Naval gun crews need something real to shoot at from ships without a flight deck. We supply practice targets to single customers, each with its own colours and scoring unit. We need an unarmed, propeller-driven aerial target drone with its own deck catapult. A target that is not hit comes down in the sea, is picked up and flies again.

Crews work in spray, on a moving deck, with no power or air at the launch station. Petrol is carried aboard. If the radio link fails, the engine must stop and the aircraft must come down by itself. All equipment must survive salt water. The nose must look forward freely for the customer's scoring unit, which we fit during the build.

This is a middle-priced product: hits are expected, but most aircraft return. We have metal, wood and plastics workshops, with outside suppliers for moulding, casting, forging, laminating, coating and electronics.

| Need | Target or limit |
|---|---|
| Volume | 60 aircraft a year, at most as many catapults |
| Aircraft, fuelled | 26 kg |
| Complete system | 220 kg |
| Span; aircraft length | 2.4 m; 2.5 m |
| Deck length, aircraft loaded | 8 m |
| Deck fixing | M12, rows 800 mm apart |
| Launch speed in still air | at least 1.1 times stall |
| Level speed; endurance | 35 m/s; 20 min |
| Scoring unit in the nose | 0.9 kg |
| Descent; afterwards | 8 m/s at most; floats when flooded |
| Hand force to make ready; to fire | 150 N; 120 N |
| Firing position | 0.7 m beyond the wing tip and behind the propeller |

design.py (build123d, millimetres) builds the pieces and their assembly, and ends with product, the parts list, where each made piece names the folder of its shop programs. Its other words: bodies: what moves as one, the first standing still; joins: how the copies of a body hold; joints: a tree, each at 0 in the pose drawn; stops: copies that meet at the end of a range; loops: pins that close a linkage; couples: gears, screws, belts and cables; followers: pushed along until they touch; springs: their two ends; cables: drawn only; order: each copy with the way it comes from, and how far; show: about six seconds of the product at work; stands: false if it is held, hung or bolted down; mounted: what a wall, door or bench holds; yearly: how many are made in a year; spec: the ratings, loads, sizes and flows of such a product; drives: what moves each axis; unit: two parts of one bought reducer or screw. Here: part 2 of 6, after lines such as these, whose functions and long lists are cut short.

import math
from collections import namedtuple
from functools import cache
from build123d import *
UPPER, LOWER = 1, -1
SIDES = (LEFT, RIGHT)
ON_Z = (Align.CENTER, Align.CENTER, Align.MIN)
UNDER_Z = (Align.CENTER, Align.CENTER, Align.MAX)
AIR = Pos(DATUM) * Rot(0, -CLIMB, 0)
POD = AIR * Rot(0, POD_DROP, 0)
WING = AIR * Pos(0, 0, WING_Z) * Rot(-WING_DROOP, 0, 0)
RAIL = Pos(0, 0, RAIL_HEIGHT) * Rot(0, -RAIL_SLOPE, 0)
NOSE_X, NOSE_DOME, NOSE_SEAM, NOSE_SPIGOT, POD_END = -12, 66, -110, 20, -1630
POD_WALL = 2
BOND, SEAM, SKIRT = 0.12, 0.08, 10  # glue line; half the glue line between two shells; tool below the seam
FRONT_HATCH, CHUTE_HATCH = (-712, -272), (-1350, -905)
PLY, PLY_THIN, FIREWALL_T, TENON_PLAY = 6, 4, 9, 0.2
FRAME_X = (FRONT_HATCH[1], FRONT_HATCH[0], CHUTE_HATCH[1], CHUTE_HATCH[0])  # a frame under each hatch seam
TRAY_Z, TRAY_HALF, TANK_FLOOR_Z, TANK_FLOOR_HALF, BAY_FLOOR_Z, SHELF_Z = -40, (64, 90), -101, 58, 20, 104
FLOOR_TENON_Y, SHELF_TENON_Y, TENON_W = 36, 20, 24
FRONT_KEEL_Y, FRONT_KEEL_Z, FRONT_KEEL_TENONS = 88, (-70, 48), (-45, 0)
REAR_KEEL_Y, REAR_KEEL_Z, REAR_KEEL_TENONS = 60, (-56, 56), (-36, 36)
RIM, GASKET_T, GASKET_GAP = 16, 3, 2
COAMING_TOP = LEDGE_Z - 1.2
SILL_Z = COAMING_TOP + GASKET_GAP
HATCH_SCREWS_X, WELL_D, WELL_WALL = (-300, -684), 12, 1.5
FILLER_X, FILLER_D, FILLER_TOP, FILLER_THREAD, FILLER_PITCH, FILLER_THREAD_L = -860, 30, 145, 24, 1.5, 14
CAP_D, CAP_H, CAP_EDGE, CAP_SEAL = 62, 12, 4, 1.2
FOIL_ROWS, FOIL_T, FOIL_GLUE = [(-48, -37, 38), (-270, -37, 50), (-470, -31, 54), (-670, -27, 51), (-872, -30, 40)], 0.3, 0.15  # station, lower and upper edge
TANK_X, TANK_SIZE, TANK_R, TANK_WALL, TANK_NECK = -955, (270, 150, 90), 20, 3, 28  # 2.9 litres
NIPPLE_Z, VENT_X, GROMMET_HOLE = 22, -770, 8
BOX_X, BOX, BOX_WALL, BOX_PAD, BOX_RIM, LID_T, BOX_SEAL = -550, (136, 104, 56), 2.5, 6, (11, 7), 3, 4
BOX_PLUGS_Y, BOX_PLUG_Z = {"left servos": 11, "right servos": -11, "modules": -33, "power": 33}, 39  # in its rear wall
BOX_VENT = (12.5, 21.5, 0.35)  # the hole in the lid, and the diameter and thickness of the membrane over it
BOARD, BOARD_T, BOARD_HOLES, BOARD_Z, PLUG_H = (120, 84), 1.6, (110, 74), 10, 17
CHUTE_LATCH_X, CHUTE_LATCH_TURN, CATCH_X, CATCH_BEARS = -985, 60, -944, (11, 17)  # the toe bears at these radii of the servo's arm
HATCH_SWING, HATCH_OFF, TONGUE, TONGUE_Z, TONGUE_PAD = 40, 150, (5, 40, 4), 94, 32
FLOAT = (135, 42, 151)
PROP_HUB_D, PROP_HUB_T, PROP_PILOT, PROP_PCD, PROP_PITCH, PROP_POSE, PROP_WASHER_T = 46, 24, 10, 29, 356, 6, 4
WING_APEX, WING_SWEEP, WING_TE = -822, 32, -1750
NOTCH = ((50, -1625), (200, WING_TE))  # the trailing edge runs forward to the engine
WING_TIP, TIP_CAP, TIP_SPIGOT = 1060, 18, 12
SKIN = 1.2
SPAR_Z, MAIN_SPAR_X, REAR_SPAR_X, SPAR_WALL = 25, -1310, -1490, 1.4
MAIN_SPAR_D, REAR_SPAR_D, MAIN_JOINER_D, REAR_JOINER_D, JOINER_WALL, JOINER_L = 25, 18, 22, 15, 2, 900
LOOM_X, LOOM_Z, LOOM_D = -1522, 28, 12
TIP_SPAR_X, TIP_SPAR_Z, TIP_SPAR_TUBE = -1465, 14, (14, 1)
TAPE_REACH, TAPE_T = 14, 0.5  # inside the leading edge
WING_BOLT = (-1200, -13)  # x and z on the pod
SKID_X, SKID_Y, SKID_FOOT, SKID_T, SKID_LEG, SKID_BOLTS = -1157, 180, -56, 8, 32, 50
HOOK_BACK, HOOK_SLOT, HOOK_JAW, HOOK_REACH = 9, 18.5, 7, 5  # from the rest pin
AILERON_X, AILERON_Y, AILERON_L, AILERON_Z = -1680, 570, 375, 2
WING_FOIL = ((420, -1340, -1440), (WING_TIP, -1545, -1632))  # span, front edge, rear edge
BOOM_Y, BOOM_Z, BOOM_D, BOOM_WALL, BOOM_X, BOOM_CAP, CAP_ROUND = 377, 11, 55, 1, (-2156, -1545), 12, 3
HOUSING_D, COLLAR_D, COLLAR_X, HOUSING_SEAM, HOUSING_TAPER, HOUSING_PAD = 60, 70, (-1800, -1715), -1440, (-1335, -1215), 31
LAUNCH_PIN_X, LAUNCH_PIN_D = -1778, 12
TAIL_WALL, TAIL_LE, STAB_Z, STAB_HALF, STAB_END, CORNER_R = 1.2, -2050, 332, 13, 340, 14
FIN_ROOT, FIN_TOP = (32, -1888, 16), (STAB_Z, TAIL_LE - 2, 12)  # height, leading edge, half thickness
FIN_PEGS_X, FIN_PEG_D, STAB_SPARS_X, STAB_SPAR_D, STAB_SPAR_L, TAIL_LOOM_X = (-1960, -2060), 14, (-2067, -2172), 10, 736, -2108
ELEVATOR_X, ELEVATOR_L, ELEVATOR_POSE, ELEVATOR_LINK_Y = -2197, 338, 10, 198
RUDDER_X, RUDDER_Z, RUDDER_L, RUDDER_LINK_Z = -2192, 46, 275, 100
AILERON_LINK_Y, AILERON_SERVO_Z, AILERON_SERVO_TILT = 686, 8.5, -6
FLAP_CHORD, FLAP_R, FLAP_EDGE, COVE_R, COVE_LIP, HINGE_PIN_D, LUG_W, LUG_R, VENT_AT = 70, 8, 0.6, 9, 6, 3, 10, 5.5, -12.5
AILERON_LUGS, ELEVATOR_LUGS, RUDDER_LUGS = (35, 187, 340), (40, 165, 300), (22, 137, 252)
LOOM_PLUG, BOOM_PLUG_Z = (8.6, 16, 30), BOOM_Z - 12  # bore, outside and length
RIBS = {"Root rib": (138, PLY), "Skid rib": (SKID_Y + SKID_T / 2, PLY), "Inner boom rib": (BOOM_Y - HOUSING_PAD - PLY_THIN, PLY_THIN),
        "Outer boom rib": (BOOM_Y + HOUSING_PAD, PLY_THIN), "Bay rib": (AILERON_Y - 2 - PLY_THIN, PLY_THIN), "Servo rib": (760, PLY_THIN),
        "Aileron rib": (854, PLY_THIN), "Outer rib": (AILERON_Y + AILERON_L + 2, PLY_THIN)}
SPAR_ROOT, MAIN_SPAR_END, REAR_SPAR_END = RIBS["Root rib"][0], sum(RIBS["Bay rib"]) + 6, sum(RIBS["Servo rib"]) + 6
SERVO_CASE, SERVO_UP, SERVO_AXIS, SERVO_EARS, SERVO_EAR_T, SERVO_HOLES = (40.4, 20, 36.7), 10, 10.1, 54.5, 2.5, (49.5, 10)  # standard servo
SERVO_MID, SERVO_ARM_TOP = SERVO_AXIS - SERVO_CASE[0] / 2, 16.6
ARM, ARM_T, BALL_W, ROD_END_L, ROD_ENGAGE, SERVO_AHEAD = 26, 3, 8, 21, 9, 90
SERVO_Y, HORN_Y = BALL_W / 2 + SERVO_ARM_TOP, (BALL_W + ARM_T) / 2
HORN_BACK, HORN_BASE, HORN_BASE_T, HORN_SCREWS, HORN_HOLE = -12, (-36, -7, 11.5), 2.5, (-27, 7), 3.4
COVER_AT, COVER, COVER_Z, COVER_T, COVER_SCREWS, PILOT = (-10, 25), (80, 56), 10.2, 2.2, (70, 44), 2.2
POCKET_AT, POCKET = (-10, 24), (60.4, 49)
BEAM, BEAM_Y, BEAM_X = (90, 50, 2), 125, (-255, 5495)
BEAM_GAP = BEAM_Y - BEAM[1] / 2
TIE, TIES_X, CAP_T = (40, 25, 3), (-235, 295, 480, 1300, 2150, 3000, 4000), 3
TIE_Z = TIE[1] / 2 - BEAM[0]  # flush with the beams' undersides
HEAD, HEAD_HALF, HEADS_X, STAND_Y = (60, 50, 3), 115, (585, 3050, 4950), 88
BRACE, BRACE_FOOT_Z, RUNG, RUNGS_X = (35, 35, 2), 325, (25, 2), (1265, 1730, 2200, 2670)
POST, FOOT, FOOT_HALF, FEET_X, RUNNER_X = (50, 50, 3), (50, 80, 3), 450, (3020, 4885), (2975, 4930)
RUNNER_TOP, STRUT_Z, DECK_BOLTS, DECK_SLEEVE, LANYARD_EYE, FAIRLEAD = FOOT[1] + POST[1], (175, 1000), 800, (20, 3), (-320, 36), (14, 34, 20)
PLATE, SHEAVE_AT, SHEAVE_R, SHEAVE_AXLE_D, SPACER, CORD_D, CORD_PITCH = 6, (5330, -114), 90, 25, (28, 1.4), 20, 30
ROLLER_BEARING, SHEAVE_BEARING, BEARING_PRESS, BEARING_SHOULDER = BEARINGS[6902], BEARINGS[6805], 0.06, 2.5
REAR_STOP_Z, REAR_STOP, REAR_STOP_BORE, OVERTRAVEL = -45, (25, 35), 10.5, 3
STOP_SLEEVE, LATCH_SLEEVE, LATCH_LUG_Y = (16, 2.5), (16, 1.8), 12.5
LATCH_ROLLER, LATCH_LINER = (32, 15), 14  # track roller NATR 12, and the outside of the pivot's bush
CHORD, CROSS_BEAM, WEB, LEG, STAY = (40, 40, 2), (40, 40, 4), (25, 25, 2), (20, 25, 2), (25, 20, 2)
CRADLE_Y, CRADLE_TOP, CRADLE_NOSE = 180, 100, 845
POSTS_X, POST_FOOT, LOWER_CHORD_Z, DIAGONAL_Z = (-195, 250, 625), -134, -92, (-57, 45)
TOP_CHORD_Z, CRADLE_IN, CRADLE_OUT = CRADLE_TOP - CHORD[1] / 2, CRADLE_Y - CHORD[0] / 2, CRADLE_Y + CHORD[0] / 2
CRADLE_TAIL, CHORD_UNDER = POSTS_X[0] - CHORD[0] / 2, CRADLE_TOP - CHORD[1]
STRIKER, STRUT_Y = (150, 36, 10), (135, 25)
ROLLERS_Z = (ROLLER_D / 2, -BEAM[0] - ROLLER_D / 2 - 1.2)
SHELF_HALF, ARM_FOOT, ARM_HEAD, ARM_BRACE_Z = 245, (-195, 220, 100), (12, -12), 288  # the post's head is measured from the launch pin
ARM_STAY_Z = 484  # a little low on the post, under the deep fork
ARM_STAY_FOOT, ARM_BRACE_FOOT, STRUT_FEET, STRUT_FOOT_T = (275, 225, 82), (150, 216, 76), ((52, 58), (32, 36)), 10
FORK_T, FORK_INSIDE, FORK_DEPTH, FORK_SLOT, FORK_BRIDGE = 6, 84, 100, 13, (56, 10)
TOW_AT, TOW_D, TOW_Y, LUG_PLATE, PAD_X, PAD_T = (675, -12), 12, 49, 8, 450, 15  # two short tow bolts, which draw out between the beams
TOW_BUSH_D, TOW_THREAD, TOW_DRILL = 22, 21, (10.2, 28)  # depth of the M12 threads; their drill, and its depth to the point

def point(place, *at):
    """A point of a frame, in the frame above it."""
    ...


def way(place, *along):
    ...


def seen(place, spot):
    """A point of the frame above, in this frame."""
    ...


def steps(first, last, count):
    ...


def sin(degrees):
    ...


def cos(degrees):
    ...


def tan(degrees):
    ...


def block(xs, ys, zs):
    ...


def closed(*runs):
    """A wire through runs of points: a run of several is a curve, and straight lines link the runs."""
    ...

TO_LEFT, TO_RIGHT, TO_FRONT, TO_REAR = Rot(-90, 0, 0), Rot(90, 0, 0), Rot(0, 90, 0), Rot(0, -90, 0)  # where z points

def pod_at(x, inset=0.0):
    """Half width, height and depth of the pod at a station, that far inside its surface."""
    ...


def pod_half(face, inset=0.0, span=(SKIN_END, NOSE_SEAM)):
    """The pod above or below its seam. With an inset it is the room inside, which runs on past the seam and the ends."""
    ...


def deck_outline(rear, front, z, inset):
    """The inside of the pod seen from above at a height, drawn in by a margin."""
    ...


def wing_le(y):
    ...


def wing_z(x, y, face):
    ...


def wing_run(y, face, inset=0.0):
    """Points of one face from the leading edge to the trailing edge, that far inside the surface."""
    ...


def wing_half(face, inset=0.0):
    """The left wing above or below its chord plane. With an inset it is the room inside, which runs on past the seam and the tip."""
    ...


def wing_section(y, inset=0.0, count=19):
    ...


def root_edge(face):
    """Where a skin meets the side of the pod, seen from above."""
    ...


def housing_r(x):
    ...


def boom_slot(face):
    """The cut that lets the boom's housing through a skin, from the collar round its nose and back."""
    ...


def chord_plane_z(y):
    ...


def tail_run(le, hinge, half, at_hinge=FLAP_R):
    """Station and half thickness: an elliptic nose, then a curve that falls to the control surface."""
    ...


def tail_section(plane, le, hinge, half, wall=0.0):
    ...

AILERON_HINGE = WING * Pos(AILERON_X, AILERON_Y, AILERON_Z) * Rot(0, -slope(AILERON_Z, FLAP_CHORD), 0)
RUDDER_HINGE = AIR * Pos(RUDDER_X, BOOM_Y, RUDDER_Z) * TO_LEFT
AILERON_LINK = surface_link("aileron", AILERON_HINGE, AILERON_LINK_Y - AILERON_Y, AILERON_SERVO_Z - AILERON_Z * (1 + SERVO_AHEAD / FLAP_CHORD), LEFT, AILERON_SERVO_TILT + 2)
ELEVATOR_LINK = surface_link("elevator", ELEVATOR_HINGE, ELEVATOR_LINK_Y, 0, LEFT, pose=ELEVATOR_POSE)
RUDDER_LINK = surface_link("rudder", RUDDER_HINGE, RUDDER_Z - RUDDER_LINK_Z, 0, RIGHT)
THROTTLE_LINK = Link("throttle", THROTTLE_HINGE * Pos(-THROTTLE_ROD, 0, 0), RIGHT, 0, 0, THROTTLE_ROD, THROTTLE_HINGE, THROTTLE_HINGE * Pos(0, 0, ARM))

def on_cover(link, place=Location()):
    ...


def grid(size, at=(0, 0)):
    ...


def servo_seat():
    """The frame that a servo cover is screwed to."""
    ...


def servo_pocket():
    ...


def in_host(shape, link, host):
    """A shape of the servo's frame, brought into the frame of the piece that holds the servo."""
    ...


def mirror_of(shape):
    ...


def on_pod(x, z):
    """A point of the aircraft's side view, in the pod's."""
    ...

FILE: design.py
def make_rear_keel():
    front, wall, (low, high) = FRAME_X[3] - PLY / 2, POD_END + FIREWALL_T, REAR_KEEL_Z
    in_keel = lambda x, y: tuple(seen(POD, on_cover(THROTTLE_LINK, Pos(x, y, 0)).position))[::2]
    with BuildPart() as keel:
        with BuildSketch():
            Polygon((front, low), (front, high), (-1478, high), (-1590, 20), (wall, 16), (wall, -16), (-1590, -22), (-1510, low + 6), align=None)
            with Locations(*[(FRAME_X[3], z) for z in REAR_KEEL_TENONS]):
                Rectangle(PLY, TENON_W)
            with Locations((POD_END + FIREWALL_T / 2, 0)):
                Rectangle(FIREWALL_T, TENON_W)
            with Locations(in_keel(*POCKET_AT)):
                Rectangle(*POCKET, mode=Mode.SUBTRACT)  # throttle servo
            with Locations(*[in_keel(x, y) for x, y in grid(COVER_SCREWS, COVER_AT)]):
                Circle(PILOT / 2, mode=Mode.SUBTRACT)
            for at, d in ((on_pod(REAR_SPAR_X, SPAR_Z), REAR_JOINER_D + 0.2), (on_pod(LOOM_X, LOOM_Z), LOOM_D)):
                with Locations(at):
                    Circle(d / 2, mode=Mode.SUBTRACT)
        extrude(amount=PLY)
    return keel.part


def hatch_ring(span, z, thickness, bars, end_play=0.0, holes=0.0, inset=0.0, rim=RIM):
    """A flat ring inside the pod between two frames; bars are the widths of its rear and front ends."""
    rear, front = span[0] + PLY / 2 + end_play, span[1] - PLY / 2 - end_play
    with BuildPart() as ring:
        with BuildSketch():
            add(deck_outline(rear, front, z, inset))
            add(deck_outline(span[0] + bars[0], span[1] - bars[1], COAMING_TOP, rim), mode=Mode.SUBTRACT)
            if holes:
                with Locations(*[(x, 0) for x in HATCH_SCREWS_X]):
                    Circle(holes / 2, mode=Mode.SUBTRACT)
        extrude(amount=thickness)
    return ring.part


def make_front_coaming():
    return hatch_ring(FRONT_HATCH, COAMING_TOP, PLY, (46, 46), holes=5.5)


def make_front_gasket():
    return hatch_ring(FRONT_HATCH, SILL_Z, GASKET_T, (46, 46), 2, holes=10, inset=3)


def make_front_sill():
    return hatch_ring(FRONT_HATCH, SILL_Z + PLY_THIN, PLY_THIN, (46, 46), 1, holes=4.5)


def make_parachute_coaming():
    return hatch_ring(CHUTE_HATCH, COAMING_TOP, PLY, (22, 22))


def make_parachute_gasket():
    """A 4 mm strip of soft sponge, 0.02 MPa when squeezed by a third. With the pilot chute's spring and the airflow it lifts the catch with 90 N."""
    return hatch_ring(CHUTE_HATCH, SILL_Z, GASKET_T, (11, 11), 4, inset=3, rim=8.5)


CATCH_SCREWS, TETHER_X = [(CATCH_X, side * 12) for side in SIDES], CHUTE_HATCH[0] + 29


def make_parachute_sill():
    with BuildPart() as sill:
        add(hatch_ring(CHUTE_HATCH, SILL_Z + PLY, PLY, (38, 56), 4))
        with Locations(*CATCH_SCREWS):
            Hole(PILOT / 2)
        with Locations((TETHER_X, 0)):
            Hole(2.5)
    return sill.part


def make_hatch_catch():
    """Its toe bears close to the servo's shaft, so that 0.4 N m frees it."""
    toe = BAY_FLOOR_Z + PLY + SERVO_ARM_TOP - ARM_T - 0.1 - SILL_Z  # the servo's arm lies on it
    tip, heel = (CHUTE_LATCH_X + radius - CATCH_X for radius in CATCH_BEARS)
    with BuildPart() as catch:
        Box(22, 34, 3.5, align=UNDER_Z)
        with BuildSketch(Plane.XZ):
            Polygon((5, 0), (-5, 0), (-5, toe - 2), (heel + 3, toe - 2), (heel, toe), (tip + 2, toe), (tip, toe - 1.5), (tip, toe - 6), (-5, toe - 11), (5, toe - 11), align=None)
        extrude(amount=8, both=True)
        with BuildSketch(Plane.YZ.offset(heel + 3)):
            for side in SIDES:
                Polygon((side * 1.5, toe), (side * 8, toe - 2), (side * 8, toe), align=None)  # the hatch is pressed shut by hand, and ramps draw it home
        extrude(amount=tip - heel - 3, mode=Mode.SUBTRACT)
        with Locations(*[(0, y) for _, y in CATCH_SCREWS]):
            Hole(1.6)
    return catch.part


def make_hatch_tongue():
    """It holds the hatch's rear edge in a slot of the spar frame. Once the front has lifted it slips out, and the hatch flies off on its tether."""
    (reach, wide, thick), seam = TONGUE, CHUTE_HATCH[0]
    web, roof, under = seam + PLY / 2 + 1, pod_at(seam)[1] + 10, TONGUE_Z - thick
    with BuildPart() as tongue:
        with BuildSketch(Plane.XZ):
            Polygon((seam - reach, under), (web + 10, under), (seam + TONGUE_PAD, TONGUE_Z + 6), (seam + TONGUE_PAD, roof), (web, roof), (web, TONGUE_Z),
                    (seam - reach + 1, TONGUE_Z), (seam - reach, TONGUE_Z - 1), align=None)
        extrude(amount=wide / 2, both=True)
        add(pod_half(UPPER, POD_WALL + BOND, (seam - 40, seam + 80)), mode=Mode.INTERSECT)  # bonded under the hatch
    return tongue.part


# ================================================================ fuel and electrics
# Feed and vent are in the front wall. A soft hose leads from the feed to a weighted filter, which follows the fuel.
TANK_PORTS = [Pos(TANK_SIZE[0] / 2, 0, level * NIPPLE_Z) * TO_FRONT for level in (LOWER, UPPER)]


def tank_body(inset=0.0):
    with BuildPart() as body:
        Box(*[size - 2 * inset for size in TANK_SIZE])
        fillet(body.edges(), TANK_R - inset)
        with Locations((FILLER_X - TANK_X, 0, 0)):
            Cylinder(FILLER_D / 2 - inset, TANK_SIZE[2] / 2 + TANK_NECK - inset, align=ON_Z)
        fillet(body.edges(Select.LAST).filter_by(GeomType.CIRCLE).sort_by(Axis.Z)[0], TANK_WALL + inset)
    return body.part


def make_tank():
    with BuildPart() as tank:
        add(tank_body())
        add(tank_body(TANK_WALL), mode=Mode.SUBTRACT)
        with Locations((FILLER_X - TANK_X, 0, TANK_SIZE[2] / 2 + TANK_NECK)):
            Cylinder(11, 2 * TANK_WALL + 2, mode=Mode.SUBTRACT)
        with Locations(*TANK_PORTS):
            Cylinder(GROMMET_HOLE / 2, 2 * TANK_WALL + 2, mode=Mode.SUBTRACT)
    return tank.part


FILLER_FOOT, FILLER_FLANGE, FILLER_BORE = 38, (40, 3), 22.5


def make_filler_neck():
    flange, top = SHELF_Z + PLY - FILLER_FOOT, FILLER_TOP - FILLER_FOOT
    with BuildPart() as neck:
        Cylinder(FILLER_D / 2, top, align=ON_Z)
        chamfer(neck.edges().filter_by(GeomType.CIRCLE), 0.5)
        with Locations((0, 0, flange)):
            Cylinder(FILLER_FLANGE[0] / 2, FILLER_FLANGE[1], align=ON_Z)
        with Locations((0, 0, top)):
            CounterBoreHole(FILLER_BORE / 2, FILLER_THREAD / 2, FILLER_THREAD_L)
    return neck.part


CAP_STEM, CAP_DISH, CAP_RELIEF = 12, (44, 4), (21.8, 4)


def make_filler_cap():
    with BuildPart() as cap:
        Cylinder(CAP_D / 2, CAP_H, align=ON_Z)
        fillet(cap.edges().filter_by(GeomType.CIRCLE), CAP_EDGE)
        with Locations((0, 0, CAP_H)):
            Cylinder(CAP_DISH[0] / 2, CAP_DISH[1], align=UNDER_Z, mode=Mode.SUBTRACT)
        Cylinder(CAP_RELIEF[0] / 2, CAP_RELIEF[1], align=UNDER_Z)
        with Locations((0, 0, -CAP_RELIEF[1])):
            Cylinder(FILLER_THREAD / 2, CAP_STEM - CAP_RELIEF[1], align=UNDER_Z)
        chamfer(cap.edges().sort_by(Axis.Z)[0], 1)
    return cap.part


RIM_SIZE = [size + 2 * BOX_RIM[0] for size in BOX[:2]]
LID_SCREWS = [(i * (RIM_SIZE[0] / 2 - 4), j * (RIM_SIZE[1] / 2 - 4)) for i in (-1, 0, 1) for j in (-1, 0, 1) if i or j]
BOX_PORTS = [Pos(-BOX[0] / 2, y, BOX_PLUG_Z) * TO_REAR for y in BOX_PLUGS_Y.values()]


def box_ring(out, mode=Mode.ADD):
    """The box's outline, that far outside its wall."""
    RectangleRounded(BOX[0] + 2 * out, BOX[1] + 2 * out, 6 + out, mode=mode)


def make_electronics_box():
    """Watertight: painted to close its pores, with a gasket inside the lid's screws, and sealed plugs for every lead."""
    with BuildPart() as box:
        with BuildSketch():
            box_ring(0)
        extrude(amount=BOX[2])
        with BuildSketch(Plane.XY.offset(BOX[2])):
            RectangleRounded(*RIM_SIZE, 4)
            with Locations(*LID_SCREWS):
                Circle(PILOT / 2, mode=Mode.SUBTRACT)
        extrude(amount=-BOX_RIM[1])
        with BuildSketch(Plane.XY.offset(BOX_WALL)):
            box_ring(-BOX_WALL)
        extrude(amount=BOX[2], mode=Mode.SUBTRACT)
        with BuildSketch(Plane.XY.offset(BOX[2])):
            box_ring(BOX_SEAL - 0.7)
            box_ring(-1.3, Mode.SUBTRACT)
        extrude(amount=-GASKET_GAP, mode=Mode.SUBTRACT)
        with GridLocations(*BOARD_HOLES, 2, 2):
            Cylinder(3.5, BOARD_Z, align=ON_Z)
            with Locations((0, 0, BOARD_Z)):
                Hole(PILOT / 2, 8.6)
        with Locations(*BOX_PORTS):
            Cylinder(LOOM_PLUG[1] / 2, PLY, align=UNDER_Z)
            Cylinder(LOOM_D / 2, PLY, align=UNDER_Z, mode=Mode.SUBTRACT)
    return box.part


def make_box_gasket():
    with BuildPart() as gasket:
        with BuildSketch():
            box_ring(BOX_SEAL - 1)
            box_ring(-1, Mode.SUBTRACT)
        extrude(amount=GASKET_T)
    return gasket.part


def make_electronics_lid():
    """The barometer breathes through its vent, where a membrane keeps the sea out."""
    with BuildPart() as lid:
        with BuildSketch():
            RectangleRounded(*RIM_SIZE, 4)
            Circle(BOX_VENT[0] / 2, mode=Mode.SUBTRACT)
            with Locations(*LID_SCREWS):
                Circle(1.6, mode=Mode.SUBTRACT)
        extrude(amount=LID_T)
    return lid.part


def make_isolator_pad():
    with BuildPart() as pad:
        with BuildSketch():
            RectangleRounded(*BOX[:2], 6)
            RectangleRounded(BOX[0] - 40, BOX[1] - 40, 6, mode=Mode.SUBTRACT)
        extrude(amount=BOX_PAD)
    return pad.part


def make_flight_board():
    with BuildPart() as board:
        with BuildSketch():
            Rectangle(*BOARD)
            with GridLocations(*BOARD_HOLES, 2, 2):
                Circle(1.6, mode=Mode.SUBTRACT)
        extrude(amount=BOARD_T)
    return board.part


def make_flotation_block():
    """Six of them float the flooded aircraft with about 2 kg to spare."""
    with BuildPart() as foam:
        Box(*FLOAT, align=ON_Z)
    return foam.part


def make_propeller_washer():
    with BuildPart() as washer:
        with BuildSketch():
            Circle(PROP_HUB_D / 2 - 1)
            Circle(PROP_PILOT / 2 + 0.15, mode=Mode.SUBTRACT)
            with PolarLocations(PROP_PCD / 2, 4):
                Circle(2.75, mode=Mode.SUBTRACT)
        extrude(amount=PROP_WASHER_T)
    return washer.part


# ================================================================ wing
AILERON_BAY = (AILERON_X + COVE_LIP, AILERON_Y - 1.5, AILERON_Y + AILERON_L + 1.5)
SERVO_OPENING = tuple(seen(WING, on_cover(AILERON_LINK, Pos(*COVER_AT, COVER_Z + COVER_T)).position))[:2]
SKID_SLOT = (SKID_X, seen(WING, point(AIR, 0, SKID_Y, 0)).Y)


def skin_openings(face):
    """What is routed out of a skin, seen from above: root, boom slot, aileron bay, and the servo's or the skid's opening."""
    edge, (lip, inner, outer) = root_edge(face), AILERON_BAY
    root = Face(closed(edge, [Vector(edge[-1].X, 0)], [Vector(edge[0].X, 0)]))
    with BuildSketch() as bay:
        with Locations((lip - 50, (inner + outer) / 2)):
            RectangleRounded(100, outer - inner, 1.6)
    with BuildSketch() as opening:
        with Locations(SERVO_OPENING if face == UPPER else SKID_SLOT):
            RectangleRounded(*((COVER[0] + 1.6, COVER[1] + 1.6) if face == UPPER else (SKID_LEG + 10, SKID_T + 1.6)), 4.5)
    return root, boom_slot(face), bay.face(), opening.face()


@cache
def wing_skin(face):
    with BuildPart() as skin:
        add(wing_half(face))
        add(wing_half(face, SKIN), mode=Mode.SUBTRACT)
        split(bisect_by=Plane.XY.offset(face * SEAM), keep=Keep.TOP if face == UPPER else Keep.BOTTOM)
        for opening in skin_openings(face):
            extrude(opening, amount=70, both=True, mode=Mode.SUBTRACT)
    return skin.part


def make_upper_skin_left():
    return wing_skin(UPPER)


def make_upper_skin_right():
    return mirror_of(wing_skin(UPPER))


def make_lower_skin_left():
    return wing_skin(LOWER)


def make_lower_skin_right():
    return mirror_of(wing_skin(LOWER))


def rib(name):
    """A rib in the aircraft's side view, with the holes of all that passes through it."""
    inner, thickness = RIBS[name]
    outer, level = inner + thickness, chord_plane_z(inner + thickness / 2)
    runs = [[Vector(p.X, level + p.Z - face * max(0, face * (wing_z(p.X, outer, face) - wing_z(p.X, inner, face))))
             for p in wing_run(outer, face, SKIN + BOND + 0.03)[:18]] for face in (UPPER, LOWER)]
    nose, holes = runs[0][0].X, []
    if outer < MAIN_SPAR_END:
        holes += [(MAIN_SPAR_X, SPAR_Z, MAIN_SPAR_D + 0.2), (LOOM_X, LOOM_Z, LOOM_D)]
    if outer < REAR_SPAR_END:
        holes += [(REAR_SPAR_X, SPAR_Z, REAR_SPAR_D + 0.2)]
    if inner >= RIBS["Bay rib"][0]:
        holes += [(TIP_SPAR_X, TIP_SPAR_Z, TIP_SPAR_TUBE[0] + 0.2)]
    if name == "Root rib":
        holes += [(*tuple(seen(AIR, point(POD, WING_BOLT[0], 0, WING_BOLT[1])))[::2], 8)]
    if name == "Skid rib":
        holes += [(SKID_X + end * SKID_BOLTS / 2, SPAR_Z, 5.5) for end in (-1, 1)]
    with BuildPart() as plate:
        with BuildSketch():
            add(Face(closed(runs[0], runs[1][::-1])))
            if name != "Root rib":
                with Locations((wing_le(outer) - TAPE_REACH - 0.5, 0)):
                    Rectangle(100, 200, align=(Align.MIN, Align.CENTER), mode=Mode.SUBTRACT)  # the tape passes ahead of it
            if name in ("Servo rib", "Aileron rib"):
                with Locations((AILERON_X + COVE_LIP + 10.2, 0)):
                    Rectangle(100, 100, align=(Align.MAX, Align.CENTER), mode=Mode.SUBTRACT)
            for x, z, d in holes:
                with Locations((x, z)):
                    Circle(d / 2, mode=Mode.SUBTRACT)
            for x in range(round(nose) - 70, REAR_SPAR_X + 40, -62):  # lightening holes
                up, down = wing_z(x, outer, UPPER), wing_z(x, outer, LOWER)
                radius = min(round((up - down) / 2) - 12, 24)
                if radius > 6 and all(abs(x - at) > radius + d / 2 + 14 for at, _, d in holes):
                    with Locations((x, round(level + (up + down) / 2))):
                        Circle(radius, mode=Mode.SUBTRACT)
        extrude(amount=thickness, dir=(0, 0, 1))
    return plate.part


def make_root_rib():
    return rib("Root rib")


def make_skid_rib():
    return rib("Skid rib")


def make_inner_boom_rib():
    return rib("Inner boom rib")


def make_outer_boom_rib():
    return rib("Outer boom rib")


def make_bay_rib():
    return rib("Bay rib")


def make_servo_rib():
    return rib("Servo rib")


def make_aileron_rib():
    return rib("Aileron rib")


def make_outer_rib():
    return rib("Outer rib")


def make_launch_skid():
    """It stands on the rest pin. During the run the nose lifts, and the jaw under the pin holds it; the pin leaves forward as the prop falls."""
    floor, back = SKID_FOOT - HOOK_SLOT, -SKID_LEG / 2
    with BuildPart() as skid:
        with BuildSketch():
            with Locations((0, SPAR_Z)):
                RectangleRounded(SKID_BOLTS + 24, 30, 6)
                with GridLocations(SKID_BOLTS, 0, 2, 1):
                    Circle(2.75, mode=Mode.SUBTRACT)
            Polygon((back, SPAR_Z), (back, floor - HOOK_JAW + 4), (back + 4, floor - HOOK_JAW), (HOOK_REACH, floor - HOOK_JAW), (HOOK_REACH, floor), (2 - HOOK_BACK, floor),
                    (-HOOK_BACK, floor + 2), (-HOOK_BACK, SKID_FOOT - 2), (2 - HOOK_BACK, SKID_FOOT), (-back - 6, SKID_FOOT), (-back, SKID_FOOT + 6), (-back, SPAR_Z), align=None)
        extrude(amount=SKID_T)
    return skid.part


@cache
def make_nose_tape_left():
    """Glass tape, laid in resin across the inside of the leading edge's seam."""
    root, tip = sum(RIBS["Root rib"]) + 1, WING_TIP - TIP_SPIGOT - 2
    room = lambda inset, past: Solid.make_loft([wing_section(y, inset, 9) for y in (root - past, NOTCH[1][0], tip + past)], ruled=True)
    with BuildPart() as tape:
        add(room(SKIN + BOND, 0))
        add(room(SKIN + BOND + TAPE_T, 1), mode=Mode.SUBTRACT)
        split(bisect_by=Plane((WING_APEX - TAPE_REACH, 0, 0), z_dir=(1, tan(WING_SWEEP), 0)))
    return tape.part


def make_nose_tape_right():
    return mirror_of(make_nose_tape_left())


def tip_section(turn):
    """A section of the rounded tip, from 0 at the skins to 80 degrees at its end."""
    y, shrink = WING_TIP + 2 * SEAM + TIP_CAP * sin(turn), cos(turn)
    runs = [[Vector(p.X - 12 * (1 - shrink) * (1 - k / 18), y, p.Z * shrink) for k, p in enumerate(wing_run(y, face))] for face in (UPPER, LOWER)]
    return Face(closed(runs[0], runs[1][::-1]))


@cache
def make_wing_tip_left():
    root = WING_TIP - TIP_SPIGOT
    with BuildPart() as tip:
        loft([tip_section(turn) for turn in steps(0, 80, 6)])
        loft([Face(wing_section(y, SKIN + BOND, 18)) for y in (root, WING_TIP + 1)], ruled=True)  # spigot
        with BuildSketch(Plane.XZ.offset(-root + 1)):
            with Locations((wing_le(WING_TIP) - 90, 3)):
                Ellipse(72, 9.5)
        extrude(amount=-TIP_SPIGOT - 10, mode=Mode.SUBTRACT)
    return tip.part


def make_wing_tip_right():
    return mirror_of(make_wing_tip_left())


def make_wing_foil_left():
    """The strip under the wing, which ends at the tip."""
    (inner, *root), (outer, *tip) = WING_FOIL

    def strip(share):
        y, front, rear = (a + (b - a) * share for a, b in zip((inner, *root), (outer, *tip)))
        run = lambda out: [Vector(x, y, wing_z(x, y, LOWER) - out) for x in steps(front, rear, 4)]
        return Face(closed(run(FOIL_GLUE), run(FOIL_GLUE + FOIL_T)[::-1]))

    with BuildPart() as foil:
        loft([strip(share) for share in steps(0, 1, 8)])
    return foil.part


def make_wing_foil_right():
    return mirror_of(make_wing_foil_left())


def make_tip_foil_left():
    def wrap(x, out):
        start, high = WING_TIP + 2 * SEAM, lambda a, y: abs(wing_z(x, y, UPPER if a > 0 else LOWER)) + out
        return [Vector(x, start + (TIP_CAP + out) * cos(a), high(a, start + TIP_CAP * cos(a)) * sin(a)) for a in steps(-90, 90, 12)]

    with BuildPart() as foil:
        loft([Face(closed(wrap(x, FOIL_GLUE), wrap(x, FOIL_GLUE + FOIL_T)[::-1])) for x in steps(*WING_FOIL[1][1:], 4)])
    return foil.part


def make_tip_foil_right():
    return mirror_of(make_tip_foil_left())


def wing_room(inner, outer):
    return Solid.make_loft([wing_section(y, SKIN + BOND, 18) for y in (inner - 2, outer + 2)], ruled=True)


@cache
def make_servo_box_left():
    """Bonded under the upper skin and to the servo rib."""
    inner, outer = AILERON_LINK_Y - 12, RIBS["Servo rib"][0] - 0.5
    with BuildPart() as box:
        add(in_host(block((COVER_AT[0] - 49, COVER_AT[0] + 49), (-12, outer - AILERON_LINK_Y), (0.5, 20)), AILERON_LINK, WING))
        add(wing_room(inner, outer), mode=Mode.INTERSECT)
        add(in_host(servo_pocket(), AILERON_LINK, WING), mode=Mode.SUBTRACT)
    return box.part


def make_servo_box_right():
    return mirror_of(make_servo_box_left())


@cache
def cove(length, lugs):
    """What is cut from a fixed surface to take a control surface, without regard to the hinge lugs."""
    with BuildPart() as cut:
        with BuildSketch(Plane.XZ):
            with Locations((COVE_LIP, 0)):
                Rectangle(FLAP_CHORD + 30, 60, align=(Align.MAX, Align.CENTER))
            Circle(COVE_R)
        extrude(amount=-length)
    return cut.part


def hinge_lugs(places):
    with BuildPart() as lugs:
        for y in places:
            with BuildSketch(Plane.XZ.offset(-y)):
                Circle(LUG_R)
                Rectangle(COVE_R + 2, 2 * LUG_R, align=(Align.MIN, Align.CENTER))
                Circle(HINGE_PIN_D / 2 + 0.05, mode=Mode.SUBTRACT)
            extrude(amount=LUG_W / 2, both=True)
    return lugs.part


@cache
def make_aileron_spar_left():
    (lip, inner, outer), hinge = AILERON_BAY, WING.inverse() * AILERON_HINGE
    with BuildPart() as spar:
        add(wing_room(inner, outer))
        add(block((lip, lip + 10), (inner, outer), (-30, 30)), mode=Mode.INTERSECT)
        for start, end in zip((-LUG_W, *AILERON_LUGS), (*AILERON_LUGS, AILERON_L + LUG_W)):
            with Locations(hinge * Pos(0, (start + end) / 2, 0) * TO_LEFT * Rot(0, 0, 180)):
                Cylinder(COVE_R, end - start - LUG_W, mode=Mode.SUBTRACT)
        add(hinge * hinge_lugs(AILERON_LUGS))
    return spar.part


def make_aileron_spar_right():
    return mirror_of(make_aileron_spar_left())


def control_surface(length, lugs, horn):
    """A hollow wedge with a round nose on its hinge line, which runs along y; both faces have a pad for the horn."""
    walls = sorted([(0, 2), (length - 2, length), (horn - HORN_BASE[2], horn + HORN_BASE[2])] + [(y - LUG_W / 2 - 5, y + LUG_W / 2 + 5) for y in lugs])
    with BuildPart() as surface:
        with BuildSketch(Plane.XZ):
            Circle(FLAP_R)
            Polygon((0, FLAP_R), (-FLAP_CHORD, FLAP_EDGE), (-FLAP_CHORD, -FLAP_EDGE), (0, -FLAP_R), align=None)
        extrude(amount=-length)
        for (_, start), (end, _) in zip(walls, walls[1:]):
            with BuildSketch(Plane.XZ.offset(-start)):
                Circle(FLAP_R - TAIL_WALL)
                Polygon((0, FLAP_R - TAIL_WALL), (16 - FLAP_CHORD, 1), (16 - FLAP_CHORD, -1), (0, TAIL_WALL - FLAP_R), align=None)
            extrude(amount=start - end, mode=Mode.SUBTRACT)
        add(block((HORN_BASE[0] - 0.5, HORN_BASE[1] + 0.5), (horn - HORN_BASE[2] - 0.5, horn + HORN_BASE[2] + 0.5), (-FLAP_R, FLAP_R)))
        with Locations(*[(-LUG_R - 1.5, y, 0) for y in lugs]):
            Box(20, LUG_W + 0.8, 20, align=(Align.MIN, Align.CENTER, Align.CENTER), mode=Mode.SUBTRACT)
        with BuildSketch(Plane.XZ):
            Circle(HINGE_PIN_D / 2 + 0.15)
            with Locations((VENT_AT, 0)):
                Circle(2.55)  # lets powder and water out
        extrude(amount=-length, mode=Mode.SUBTRACT)
        with Locations(*[(HORN_SCREWS[0], horn + side * HORN_SCREWS[1], 0) for side in SIDES]):
            Cylinder(HORN_HOLE / 2, 3 * FLAP_R, mode=Mode.SUBTRACT)
    return surface.part


def make_aileron():
    return control_surface(AILERON_L, AILERON_LUGS, AILERON_LINK_Y - AILERON_Y + HORN_Y)


def make_elevator_half():
    return control_surface(ELEVATOR_L, ELEVATOR_LUGS, ELEVATOR_LINK_Y + HORN_Y)


def make_rudder():
    return control_surface(RUDDER_L, RUDDER_LUGS, RUDDER_LINK_Z - RUDDER_Z + HORN_Y)


def make_control_horn():
    rear, front, half = HORN_BASE
    with BuildPart() as horn:
        add(block((rear, front), (-half, half), (0, HORN_BASE_T)))
        with BuildSketch(Plane.XZ):
            with BuildLine():
                eye, radius = Vector(HORN_BACK, ARM - FLAP_R), front - HORN_BACK
                crown = CenterArc(eye, radius, 0, 135)
                Polyline(crown @ 1, (rear + 8, HORN_BASE_T + 6.5), (rear, HORN_BASE_T + 3), (rear, 0), (front, 0), crown @ 0)
            make_face()
            with Locations(eye):
                Circle(1.5, mode=Mode.SUBTRACT)
        extrude(amount=ARM_T / 2, both=True)
        with Locations(*[(HORN_SCREWS[0], side * HORN_SCREWS[1]) for side in SIDES]):
            Hole(HORN_HOLE / 2)
    return horn.part


@cache
def make_servo_cover_left():
    ears = [SERVO_MID + end * SERVO_HOLES[0] / 2 for end in (-1, 1)]
    with BuildPart() as cover:
        with BuildSketch(Plane.XY.offset(COVER_Z)):
            with Locations(COVER_AT):
                RectangleRounded(*COVER, 4)
                with GridLocations(*COVER_SCREWS, 2, 2):
                    Circle(1.6, mode=Mode.SUBTRACT)
            with Locations((0, HORN_Y)):
                RectangleRounded(34, ARM_T + 2, 1, mode=Mode.SUBTRACT)  # slot for the arm
        extrude(amount=COVER_T)
        with Locations(*[(x, SERVO_Y, COVER_Z) for x in ears]):
            Box(8.4, 10, 2 * COVER_Z - 1, align=(Align.CENTER, Align.MIN, Align.MAX))  # posts behind the servo's ears
        with Locations(*[Pos(x, SERVO_Y, z) * TO_LEFT for x, z in grid(SERVO_HOLES, (SERVO_MID, 0))]):
            Cylinder(PILOT / 2, 10, align=ON_Z, mode=Mode.SUBTRACT)
    return cover.part


def make_servo_cover_right():
    return mirror_of(make_servo_cover_left())


# ================================================================ booms and tail, built about the boom's axis
def spar_pad(x, d):
    """A block across the housing between the boom ribs, bored for a spar."""
    with Locations((x, 0, SPAR_Z - BOOM_Z)):
        Box(d + 14, 2 * HOUSING_PAD, d + 7)
        Cylinder(d / 2 + 0.1, 3 * HOUSING_PAD, rotation=(90, 0, 0), mode=Mode.SUBTRACT)

def make_boom_socket():
    bore, outside, (rear, shoulder) = BOOM_D / 2 + 0.15, HOUSING_D / 2, COLLAR_X
    with BuildPart() as socket:
        with BuildSketch():
            Polygon((rear, bore + 1), (rear, COLLAR_D / 2 - 1.5), (rear + 1.5, COLLAR_D / 2), (shoulder - 5, COLLAR_D / 2), (shoulder, outside), (HOUSING_SEAM, outside),
                    (HOUSING_SEAM, outside - 1.5), (BOOM_X[1] + 4, outside - 1.5), (BOOM_X[1] + 4, bore - 3), (BOOM_X[1], bore - 3), (BOOM_X[1], bore), (rear + 1, bore), align=None)
        revolve(axis=Axis.X)
        spar_pad(REAR_SPAR_X, REAR_SPAR_D)
        for x, z, d in ((LOOM_X, LOOM_Z - BOOM_Z, LOOM_D), (LAUNCH_PIN_X, 0, LAUNCH_PIN_D + 0.2)):
            with Locations(Pos(x, 0, z) * TO_LEFT):
                Cylinder(d / 2, 2 * COLLAR_D, mode=Mode.SUBTRACT)
    return socket.part


def make_boom_nose():
    outside, wall = HOUSING_D / 2, 1.5
    curve = lambda inset: [(x, housing_r(x) - inset) for x in steps(HOUSING_TAPER[0], HOUSING_TAPER[1] - 4 * inset, 6)]
    with BuildPart() as nose:
        with BuildSketch():
            with BuildLine():
                skin, room = Spline(curve(0)), Spline(curve(wall))
                Polyline(skin @ 1, (HOUSING_TAPER[1], 0), (HOUSING_TAPER[1] - 4 * wall, 0), room @ 1)
                Polyline(room @ 0, (HOUSING_SEAM + 5, outside - wall), (HOUSING_SEAM + 3, outside - 2 * wall - 0.15), (HOUSING_SEAM - 10, outside - 2 * wall - 0.15),
                         (HOUSING_SEAM - 10, outside - wall - 0.15), (HOUSING_SEAM, outside - wall - 0.15), (HOUSING_SEAM, outside), skin @ 0)
            make_face()
        revolve(axis=Axis.X)
        spar_pad(MAIN_SPAR_X, MAIN_SPAR_D)
    return nose.part


def make_boom():
    with BuildPart() as boom:
        with BuildSketch(Plane.YZ.offset(BOOM_X[0])):
            Circle(BOOM_D / 2)
            Circle(BOOM_D / 2 - BOOM_WALL, mode=Mode.SUBTRACT)
        extrude(amount=BOOM_X[1] - BOOM_X[0])
        with Locations(Pos(LAUNCH_PIN_X, 0, 0) * TO_LEFT):
            Cylinder(LAUNCH_PIN_D / 2 + 0.1, 2 * BOOM_D, mode=Mode.SUBTRACT)
        with Locations(*[(x, 0, 0) for x in FIN_PEGS_X]):
            Cylinder(FIN_PEG_D / 2 + 0.125, BOOM_D, align=ON_Z, mode=Mode.SUBTRACT)
    return boom.part


def make_boom_bulkhead():
    """It shuts the boom's mouth and carries the plug of the tail's leads, which is mated before the boom goes in."""
    with BuildPart() as bulkhead:
        with BuildSketch():
            Circle(BOOM_D / 2 - BOOM_WALL - BOND)
            with Locations((0, BOOM_PLUG_Z - BOOM_Z)):
                Circle(LOOM_D / 2, mode=Mode.SUBTRACT)
        extrude(amount=PLY)
    return bulkhead.part


CAP_SPIGOT = (BOOM_D - 2 * BOOM_WALL - 0.2, 10, 49)  # diameter, length, hollow


def make_boom_cap():
    with BuildPart() as cap:
        Cylinder(BOOM_D / 2, BOOM_CAP, align=ON_Z)
        fillet(cap.edges().sort_by(Axis.Z)[-1], CAP_ROUND)
        Cylinder(CAP_SPIGOT[0] / 2, CAP_SPIGOT[1], align=UNDER_Z)
        chamfer(cap.edges().sort_by(Axis.Z)[0], 1)
        with Locations((0, 0, BOOM_CAP - CAP_ROUND)):
            Cylinder(CAP_SPIGOT[2] / 2, 30, align=UNDER_Z, mode=Mode.SUBTRACT)
    return cap.part


LAUNCH_PIN_L, CLIP_GROOVE, CLIP_Y = 124, (9, 1.15), COLLAR_D / 2 + 0.1  # grooves for DIN 6799 clips


def make_launch_pin():
    """Locks the boom in its socket and takes the push of the cradle's fork."""
    with BuildPart() as pin:
        Cylinder(LAUNCH_PIN_D / 2, LAUNCH_PIN_L)
        chamfer(pin.edges().filter_by(GeomType.CIRCLE), 1)
        with BuildSketch(Plane.XZ):
            with Locations(*[(CLIP_GROOVE[0] / 2, side * (CLIP_Y + CLIP_GROOVE[1] / 2)) for side in SIDES]):
                Rectangle(LAUNCH_PIN_D, CLIP_GROOVE[1], align=(Align.MIN, Align.CENTER))
        revolve(axis=Axis.Z, mode=Mode.SUBTRACT)
    return pin.part


FIN, OVER = AIR * Pos(0, BOOM_Y, 0), Rot(180, 0, 0)


def fin_body(wall=0.0):
    return Solid.make_loft([tail_section(Plane.XY.offset(z), le, RUDDER_X, half, wall).outer_wire() for z, le, half in (FIN_ROOT, FIN_TOP)], ruled=True)


def stab_section(y, wall=0.0):
    return tail_section(Plane.XZ.offset(-y).shift_origin((0, y, STAB_Z)), TAIL_LE, ELEVATOR_X, STAB_HALF, wall)


@cache
def make_fin_left():
    stub, tail, rudder = STAB_END - BOOM_Y, ELEVATOR_X - FLAP_CHORD, FIN.inverse() * RUDDER_HINGE * OVER
    floor, roof = BOOM_Z + BOOM_D / 2 + 4, STAB_Z - CORNER_R - 2
    with BuildPart() as hollow:
        add(fin_body(TAIL_WALL))
        add(block((RUDDER_X + COVE_R + 3, 0), (-20, 20), (floor, roof)), mode=Mode.INTERSECT)
        add(in_host(servo_seat(), RUDDER_LINK, FIN), mode=Mode.SUBTRACT)
        for z in (180, 250):  # ribs
            with BuildSketch(Plane.XY.offset(z)):
                with Locations((TAIL_LOOM_X, 0)):
                    Rectangle(400, 40)
                    SlotOverall(70, 12, mode=Mode.SUBTRACT)
            extrude(amount=TAIL_WALL, mode=Mode.SUBTRACT)
    with BuildPart() as corner:
        with BuildSketch(Plane.XY.offset(STAB_Z)):
            with BuildLine():
                crown = Spline(tail_run(TAIL_LE + 1, ELEVATOR_X, CORNER_R, FLAP_R + 1), tangents=((0, 1), (-1, -0.15)), tangent_scalars=(0.3, 1))
                Polyline(crown @ 1, (tail - 1, FLAP_EDGE + 0.6), (tail - 1, 0), crown @ 0)
            make_face()
        revolve(axis=Axis((0, 0, STAB_Z), (1, 0, 0)), revolution_arc=360)
    with BuildPart() as fin:
        add(fin_body())
        add(rudder * Pos(0, FIN_ROOT[0] - RUDDER_Z - 1, 0) * cove(RUDDER_L + RUDDER_Z - FIN_ROOT[0] + 2, ()), mode=Mode.SUBTRACT)
        add(rudder * hinge_lugs(RUDDER_LUGS))
        with Locations(Pos(TAIL_LE, 0, BOOM_Z) * TO_FRONT):
            Cylinder(BOOM_D / 2 + 0.15, 500, mode=Mode.SUBTRACT)  # saddle
        with Locations(*[(x, 0, floor - 1) for x in FIN_PEGS_X]):
            Cylinder(FIN_PEG_D / 2, 14, align=UNDER_Z)
        extrude(stab_section(stub), amount=-stub, dir=(0, 1, 0))
        with BuildSketch(Plane.XZ):
            Polygon((ELEVATOR_X, STAB_Z + FLAP_R), (tail, STAB_Z + FLAP_EDGE), (tail, STAB_Z - FLAP_EDGE), (ELEVATOR_X, STAB_Z - FLAP_R), align=None)
        extrude(amount=-stub)
        add(corner.part.rotate(Axis((0, 0, STAB_Z), (1, 0, 0)), 45))
        add(hollow.part, mode=Mode.SUBTRACT)
        add(in_host(servo_pocket(), RUDDER_LINK, FIN), mode=Mode.SUBTRACT)
        with Locations(*[(x, 0, floor + 1) for x in FIN_PEGS_X], (TAIL_LOOM_X, 0, STAB_Z + 3)):
            Cylinder(5, 22, align=UNDER_Z, mode=Mode.SUBTRACT)  # ways of the leads
        with Locations(Pos(TAIL_LOOM_X, stub, STAB_Z) * TO_LEFT):
            Cylinder(7, 3 - stub, align=ON_Z, mode=Mode.SUBTRACT)
        with Locations(*[Pos(x, stub, STAB_Z) * TO_LEFT for x in STAB_SPARS_X]):
            Cylinder(STAB_SPAR_D / 2 + 0.1, STAB_SPAR_L / 2 - STAB_END + 1, align=ON_Z, mode=Mode.SUBTRACT)
    return fin.part


def make_fin_right():
    return mirror_of(make_fin_left())


@cache
def make_stabiliser_left():
    hinge = Pos(ELEVATOR_X, 0, STAB_Z)
    with BuildPart() as hollow:
        for start, end in ((3, 120), (122, STAB_END - 3)):  # a rib at each end and one between
            extrude(stab_section(start, TAIL_WALL), amount=end - start, dir=(0, 1, 0))
        split(bisect_by=Plane.YZ.offset(ELEVATOR_X + COVE_R + 3))
        add(in_host(servo_seat(), ELEVATOR_LINK, AIR), mode=Mode.SUBTRACT)
    with BuildPart() as stabiliser:
        extrude(stab_section(0), amount=STAB_END, dir=(0, 1, 0))
        add(hinge * cove(STAB_END, ()), mode=Mode.SUBTRACT)
        add(hinge * hinge_lugs(ELEVATOR_LUGS))
        add(hollow.part, mode=Mode.SUBTRACT)
        add(in_host(servo_pocket(), ELEVATOR_LINK, AIR), mode=Mode.SUBTRACT)
        with Locations(*[Pos(x, 0, STAB_Z) * TO_LEFT for x in STAB_SPARS_X]):
            Cylinder(STAB_SPAR_D / 2 + 0.1, STAB_END, align=ON_Z, mode=Mode.SUBTRACT)
        with Locations(*[Pos(TAIL_LOOM_X, y, STAB_Z) * TO_LEFT for y in (0, 121, STAB_END)]):
            Cylinder(7, 8, mode=Mode.SUBTRACT)
    return stabiliser.part


def make_stabiliser_right():
    return mirror_of(make_stabiliser_left())


# ================================================================ sawn lengths
Bar = namedtuple("Bar", "section corner place length cuts holes")
FORWARD, SIDEWAYS, UPWARD = Vector(1, 0, 0), Vector(0, 1, 0), Vector(0, 0, 1)
SOFT_CORNER = 1  # of an aluminium box; a steel one has twice its wall


def bar(section, start, end, faces=(None, None), across=SIDEWAYS, corner=SOFT_CORNER, holes=()):
    """A length from start to end. Its ends are cut to fit faces with these normals; holes (place, diameter) run across it."""
    run = Vector(end) - Vector(start)
    plane = Plane(start, x_dir=across.cross(run), z_dir=run)
    angles = lambda normal: [-math.degrees(math.atan(normal.dot(axis) / normal.dot(plane.z_dir))) for axis in (plane.x_dir, plane.y_dir)]
    return Bar(section, corner, plane.location, run.length, [angles(normal or run) for normal in faces], holes)


def cross_bar(section, half, x=0, z=0, **words):
    return bar(section, (x, -half, z), (x, half, z), across=UPWARD, **words)


def steel(length):
    return length._replace(corner=2 * length.section[-1])


def along(length, share=None, x=None, z=None):
    """The point of a bar's axis at a share of its length, a station or a height."""
    start, run = length.place.position, way(length.place, 0, 0, length.length)
    return start + run * (share if share is not None else (x - start.X) / run.X if x is not None else (z - start.Z) / run.Z)


def sawn(length):
    size, spare = length.section, 2 * length.section[0]
    with BuildPart() as piece:
        with BuildSketch(Plane.XY.offset(-spare)):
            if len(size) == 3:
                RectangleRounded(size[0], size[1], length.corner)
                offset(amount=-size[2], mode=Mode.SUBTRACT) if length.corner > size[2] else Rectangle(size[0] - 2 * size[2], size[1] - 2 * size[2], mode=Mode.SUBTRACT)
            else:
                Circle(size[0] / 2)
                if len(size) == 2:
                    Circle(size[0] / 2 - size[1], mode=Mode.SUBTRACT)
        extrude(amount=length.length + 2 * spare)
        for z, (mitre, bevel), keep in zip((0, length.length), length.cuts, (Keep.TOP, Keep.BOTTOM)):
            split(bisect_by=Plane((0, 0, z), z_dir=(-tan(mitre), -tan(bevel), 1)), keep=keep)
        for z, d in length.holes:
            with Locations(Pos(0, 0, z) * TO_LEFT):
                Cylinder(d / 2, 2 * spare, mode=Mode.SUBTRACT)
    return piece.part


def hatch_well(x):
    roof = lambda at: pod_at(at, POD_WALL)[1] * math.sqrt(1 - (WELL_D / 2 / pod_at(at, POD_WALL)[0]) ** 2) - BOND
    return bar((WELL_D, WELL_WALL), (x, 0, SILL_Z + PLY_THIN), (x, 0, roof(x)), (None, Vector(roof(x - 1) - roof(x + 1), 0, 2)))


def spar(section, x, inner, outer, z=SPAR_Z):
    return bar(section, (x, inner, z), (x, outer, z), across=UPWARD)


# the aircraft's
MAIN_SPAR, REAR_SPAR = spar((MAIN_SPAR_D, SPAR_WALL), MAIN_SPAR_X, SPAR_ROOT, MAIN_SPAR_END), spar((REAR_SPAR_D, SPAR_WALL), REAR_SPAR_X, SPAR_ROOT, REAR_SPAR_END)
MAIN_JOINER = cross_bar((MAIN_JOINER_D, JOINER_WALL), JOINER_L / 2, MAIN_SPAR_X, SPAR_Z)
REAR_JOINER = cross_bar((REAR_JOINER_D, JOINER_WALL), JOINER_L / 2, REAR_SPAR_X, SPAR_Z)
WING_SPACER = spar((WELL_D, WELL_WALL), WING_BOLT[0], FRONT_KEEL_Y + PLY, SPAR_ROOT, WING_BOLT[1])
STAB_SPAR = cross_bar((STAB_SPAR_D, 1), STAB_SPAR_L / 2, z=STAB_Z)
REAR_WELL, FRONT_WELL = [hatch_well(x) for x in sorted(HATCH_SCREWS_X)]
AILERON_PIN, RUDDER_PIN = spar((HINGE_PIN_D,), 0, 0, AILERON_L, 0), spar((HINGE_PIN_D,), 0, 0, RUDDER_L, 0)
ELEVATOR_PIN = cross_bar((HINGE_PIN_D,), ELEVATOR_L)
TIP_SPAR = spar(TIP_SPAR_TUBE, TIP_SPAR_X, RIBS["Bay rib"][0], sum(RIBS["Outer rib"]) + 6, TIP_SPAR_Z)

# the rail's, in its frame
REAR_STOP_X = CRADLE_TAIL - OVERTRAVEL - REAR_STOP[0] / 2
RAIL_BEAM = steel(bar(BEAM, (BEAM_X[0], BEAM_Y, -BEAM[0] / 2), (BEAM_X[1], BEAM_Y, -BEAM[0] / 2), holes=[(REAR_STOP_X - BEAM_X[0], STOP_SLEEVE[0] + 0.25)]))
RAIL_TIE, RAIL_HEAD = steel(cross_bar(TIE, BEAM_GAP, z=TIE_Z)), steel(cross_bar(HEAD, HEAD_HALF, z=-BEAM[0] - HEAD[1] / 2))
CHEEK_IN = BEAM_GAP - PLATE
CORD_SPACER = spar(SPACER, 0, 5 * CORD_PITCH / 4 + SHEAVE_BEARING[2] / 2, CHEEK_IN, 0)
SHEAVE_SPACER = cross_bar(SPACER, CORD_PITCH / 4 - SHEAVE_BEARING[2] / 2)
CRUSH_TUBE = spar(STOP_SLEEVE, REAR_STOP_X, BEAM_GAP, BEAM_GAP + BEAM[1], REAR_STOP_Z)
LATCH_BUSH, TOW_BUSH = spar(LATCH_SLEEVE, 0, LATCH_ROLLER[1] / 2, LATCH_LUG_Y, 0), cross_bar((TOW_BUSH_D,), TOW_Y - LUG_PLATE)

# the stand's, on the deck
REAR_TOP, FRONT_TOP = [point(RAIL, x, STAND_Y, -BEAM[0] - HEAD[1]) for x in HEADS_X[1:]]
REAR_POST, FRONT_POST = [steel(bar(POST, (top.X, STAND_Y, RUNNER_TOP), top, (None, way(RAIL, 0, 0, 1)))) for top in (REAR_TOP, FRONT_TOP)]
RUNNER_Z = RUNNER_TOP - POST[1] / 2
LADDER_SIDE = steel(bar(BRACE, point(RAIL, HEADS_X[0] + HEAD[0] / 2, STAND_Y, RAIL_HEAD.place.position.Z), (REAR_TOP.X - POST[0] / 2, STAND_Y, BRACE_FOOT_Z),
                        (way(RAIL, 1, 0, 0), FORWARD)))
LADDER_RUNG = cross_bar(RUNG, STAND_Y - BRACE[1] / 2)
STAND_STRUT = steel(bar(BRACE, (FRONT_TOP.X - POST[0] / 2, STAND_Y, STRUT_Z[0]), (REAR_TOP.X + POST[0] / 2, STAND_Y, STRUT_Z[1]), (FORWARD, FORWARD)))
RUNNER = steel(bar(POST, (RUNNER_X[0], STAND_Y, RUNNER_Z), (RUNNER_X[1], STAND_Y, RUNNER_Z)))
STAND_FOOT = steel(cross_bar(FOOT, FOOT_HALF, z=FOOT[1] / 2, holes=[(FOOT_HALF + side * DECK_BOLTS / 2, DECK_SLEEVE[0] + 0.25) for side in SIDES]))
FOOT_TUBE = bar(DECK_SLEEVE, (0, DECK_BOLTS / 2, 0), (0, DECK_BOLTS / 2, FOOT[1]))  # for an M12 deck bolt
WINCH_SEAT = steel(cross_bar(POST, STAND_Y + POST[1] / 2 - 5, z=RUNNER_TOP + POST[1] / 2))

# the cradle's, in the rail's frame
HALF = CHORD[0] / 2
END_POST = bar(CHORD, (0, 0, POST_FOOT), (0, 0, CHORD_UNDER), holes=[(z - POST_FOOT, 10.5) for z in ROLLERS_Z])
MIDDLE_POST = bar(CHORD, (POSTS_X[1], CRADLE_Y, LOWER_CHORD_Z + HALF), (POSTS_X[1], CRADLE_Y, CHORD_UNDER))
LOWER_CHORD = bar(CHORD, (POSTS_X[0] + HALF, CRADLE_Y, LOWER_CHORD_Z), (POSTS_X[2] - HALF, CRADLE_Y, LOWER_CHORD_Z))
TOP_CHORD = bar(CHORD, (POSTS_X[0] + HALF, CRADLE_Y, TOP_CHORD_Z), (CRADLE_NOSE - 2 * HALF, CRADLE_Y, TOP_CHORD_Z))
REAR_DIAGONAL = bar(WEB, (POSTS_X[0] + HALF, CRADLE_Y, DIAGONAL_Z[0]), (POSTS_X[1] - HALF, CRADLE_Y, DIAGONAL_Z[1]), (FORWARD, FORWARD))
FRONT_DIAGONAL = bar(WEB, (POSTS_X[1] + HALF, CRADLE_Y, DIAGONAL_Z[1]), (POSTS_X[2] - HALF, CRADLE_Y, DIAGONAL_Z[0]), (FORWARD, FORWARD))
NOSE_BEAM, TOW_BEAM = cross_bar(CROSS_BEAM, CRADLE_OUT, CRADLE_NOSE - HALF, TOP_CHORD_Z), cross_bar(CROSS_BEAM, CRADLE_IN, POSTS_X[2], TOP_CHORD_Z)
ARM_SHELF = cross_bar(CROSS_BEAM, SHELF_HALF, POSTS_X[0], TOP_CHORD_Z)
NOSE_STRUT = bar(CROSS_BEAM, (POSTS_X[2] + HALF, STRUT_Y[0], TOP_CHORD_Z), (CRADLE_NOSE - 2 * HALF, STRUT_Y[1], TOP_CHORD_Z), (FORWARD, FORWARD), across=UPWARD)
FORK_AT = seen(RAIL, point(AIR, LAUNCH_PIN_X, BOOM_Y, BOOM_Z))
FORKS = RAIL * Pos(FORK_AT.X, 0, FORK_AT.Z)
ARM_POST = bar(CHORD, ARM_FOOT, FORK_AT + Vector(*ARM_HEAD, -FORK_DEPTH - FORK_BRIDGE[1]), (UPWARD, UPWARD))
ARM_FACE = way(ARM_POST.place, 1, 0, 0)
ARM_STAY = bar(CHORD, along(ARM_POST, z=ARM_STAY_Z) + ARM_FACE * HALF, ARM_STAY_FOOT, (ARM_FACE, FORWARD))
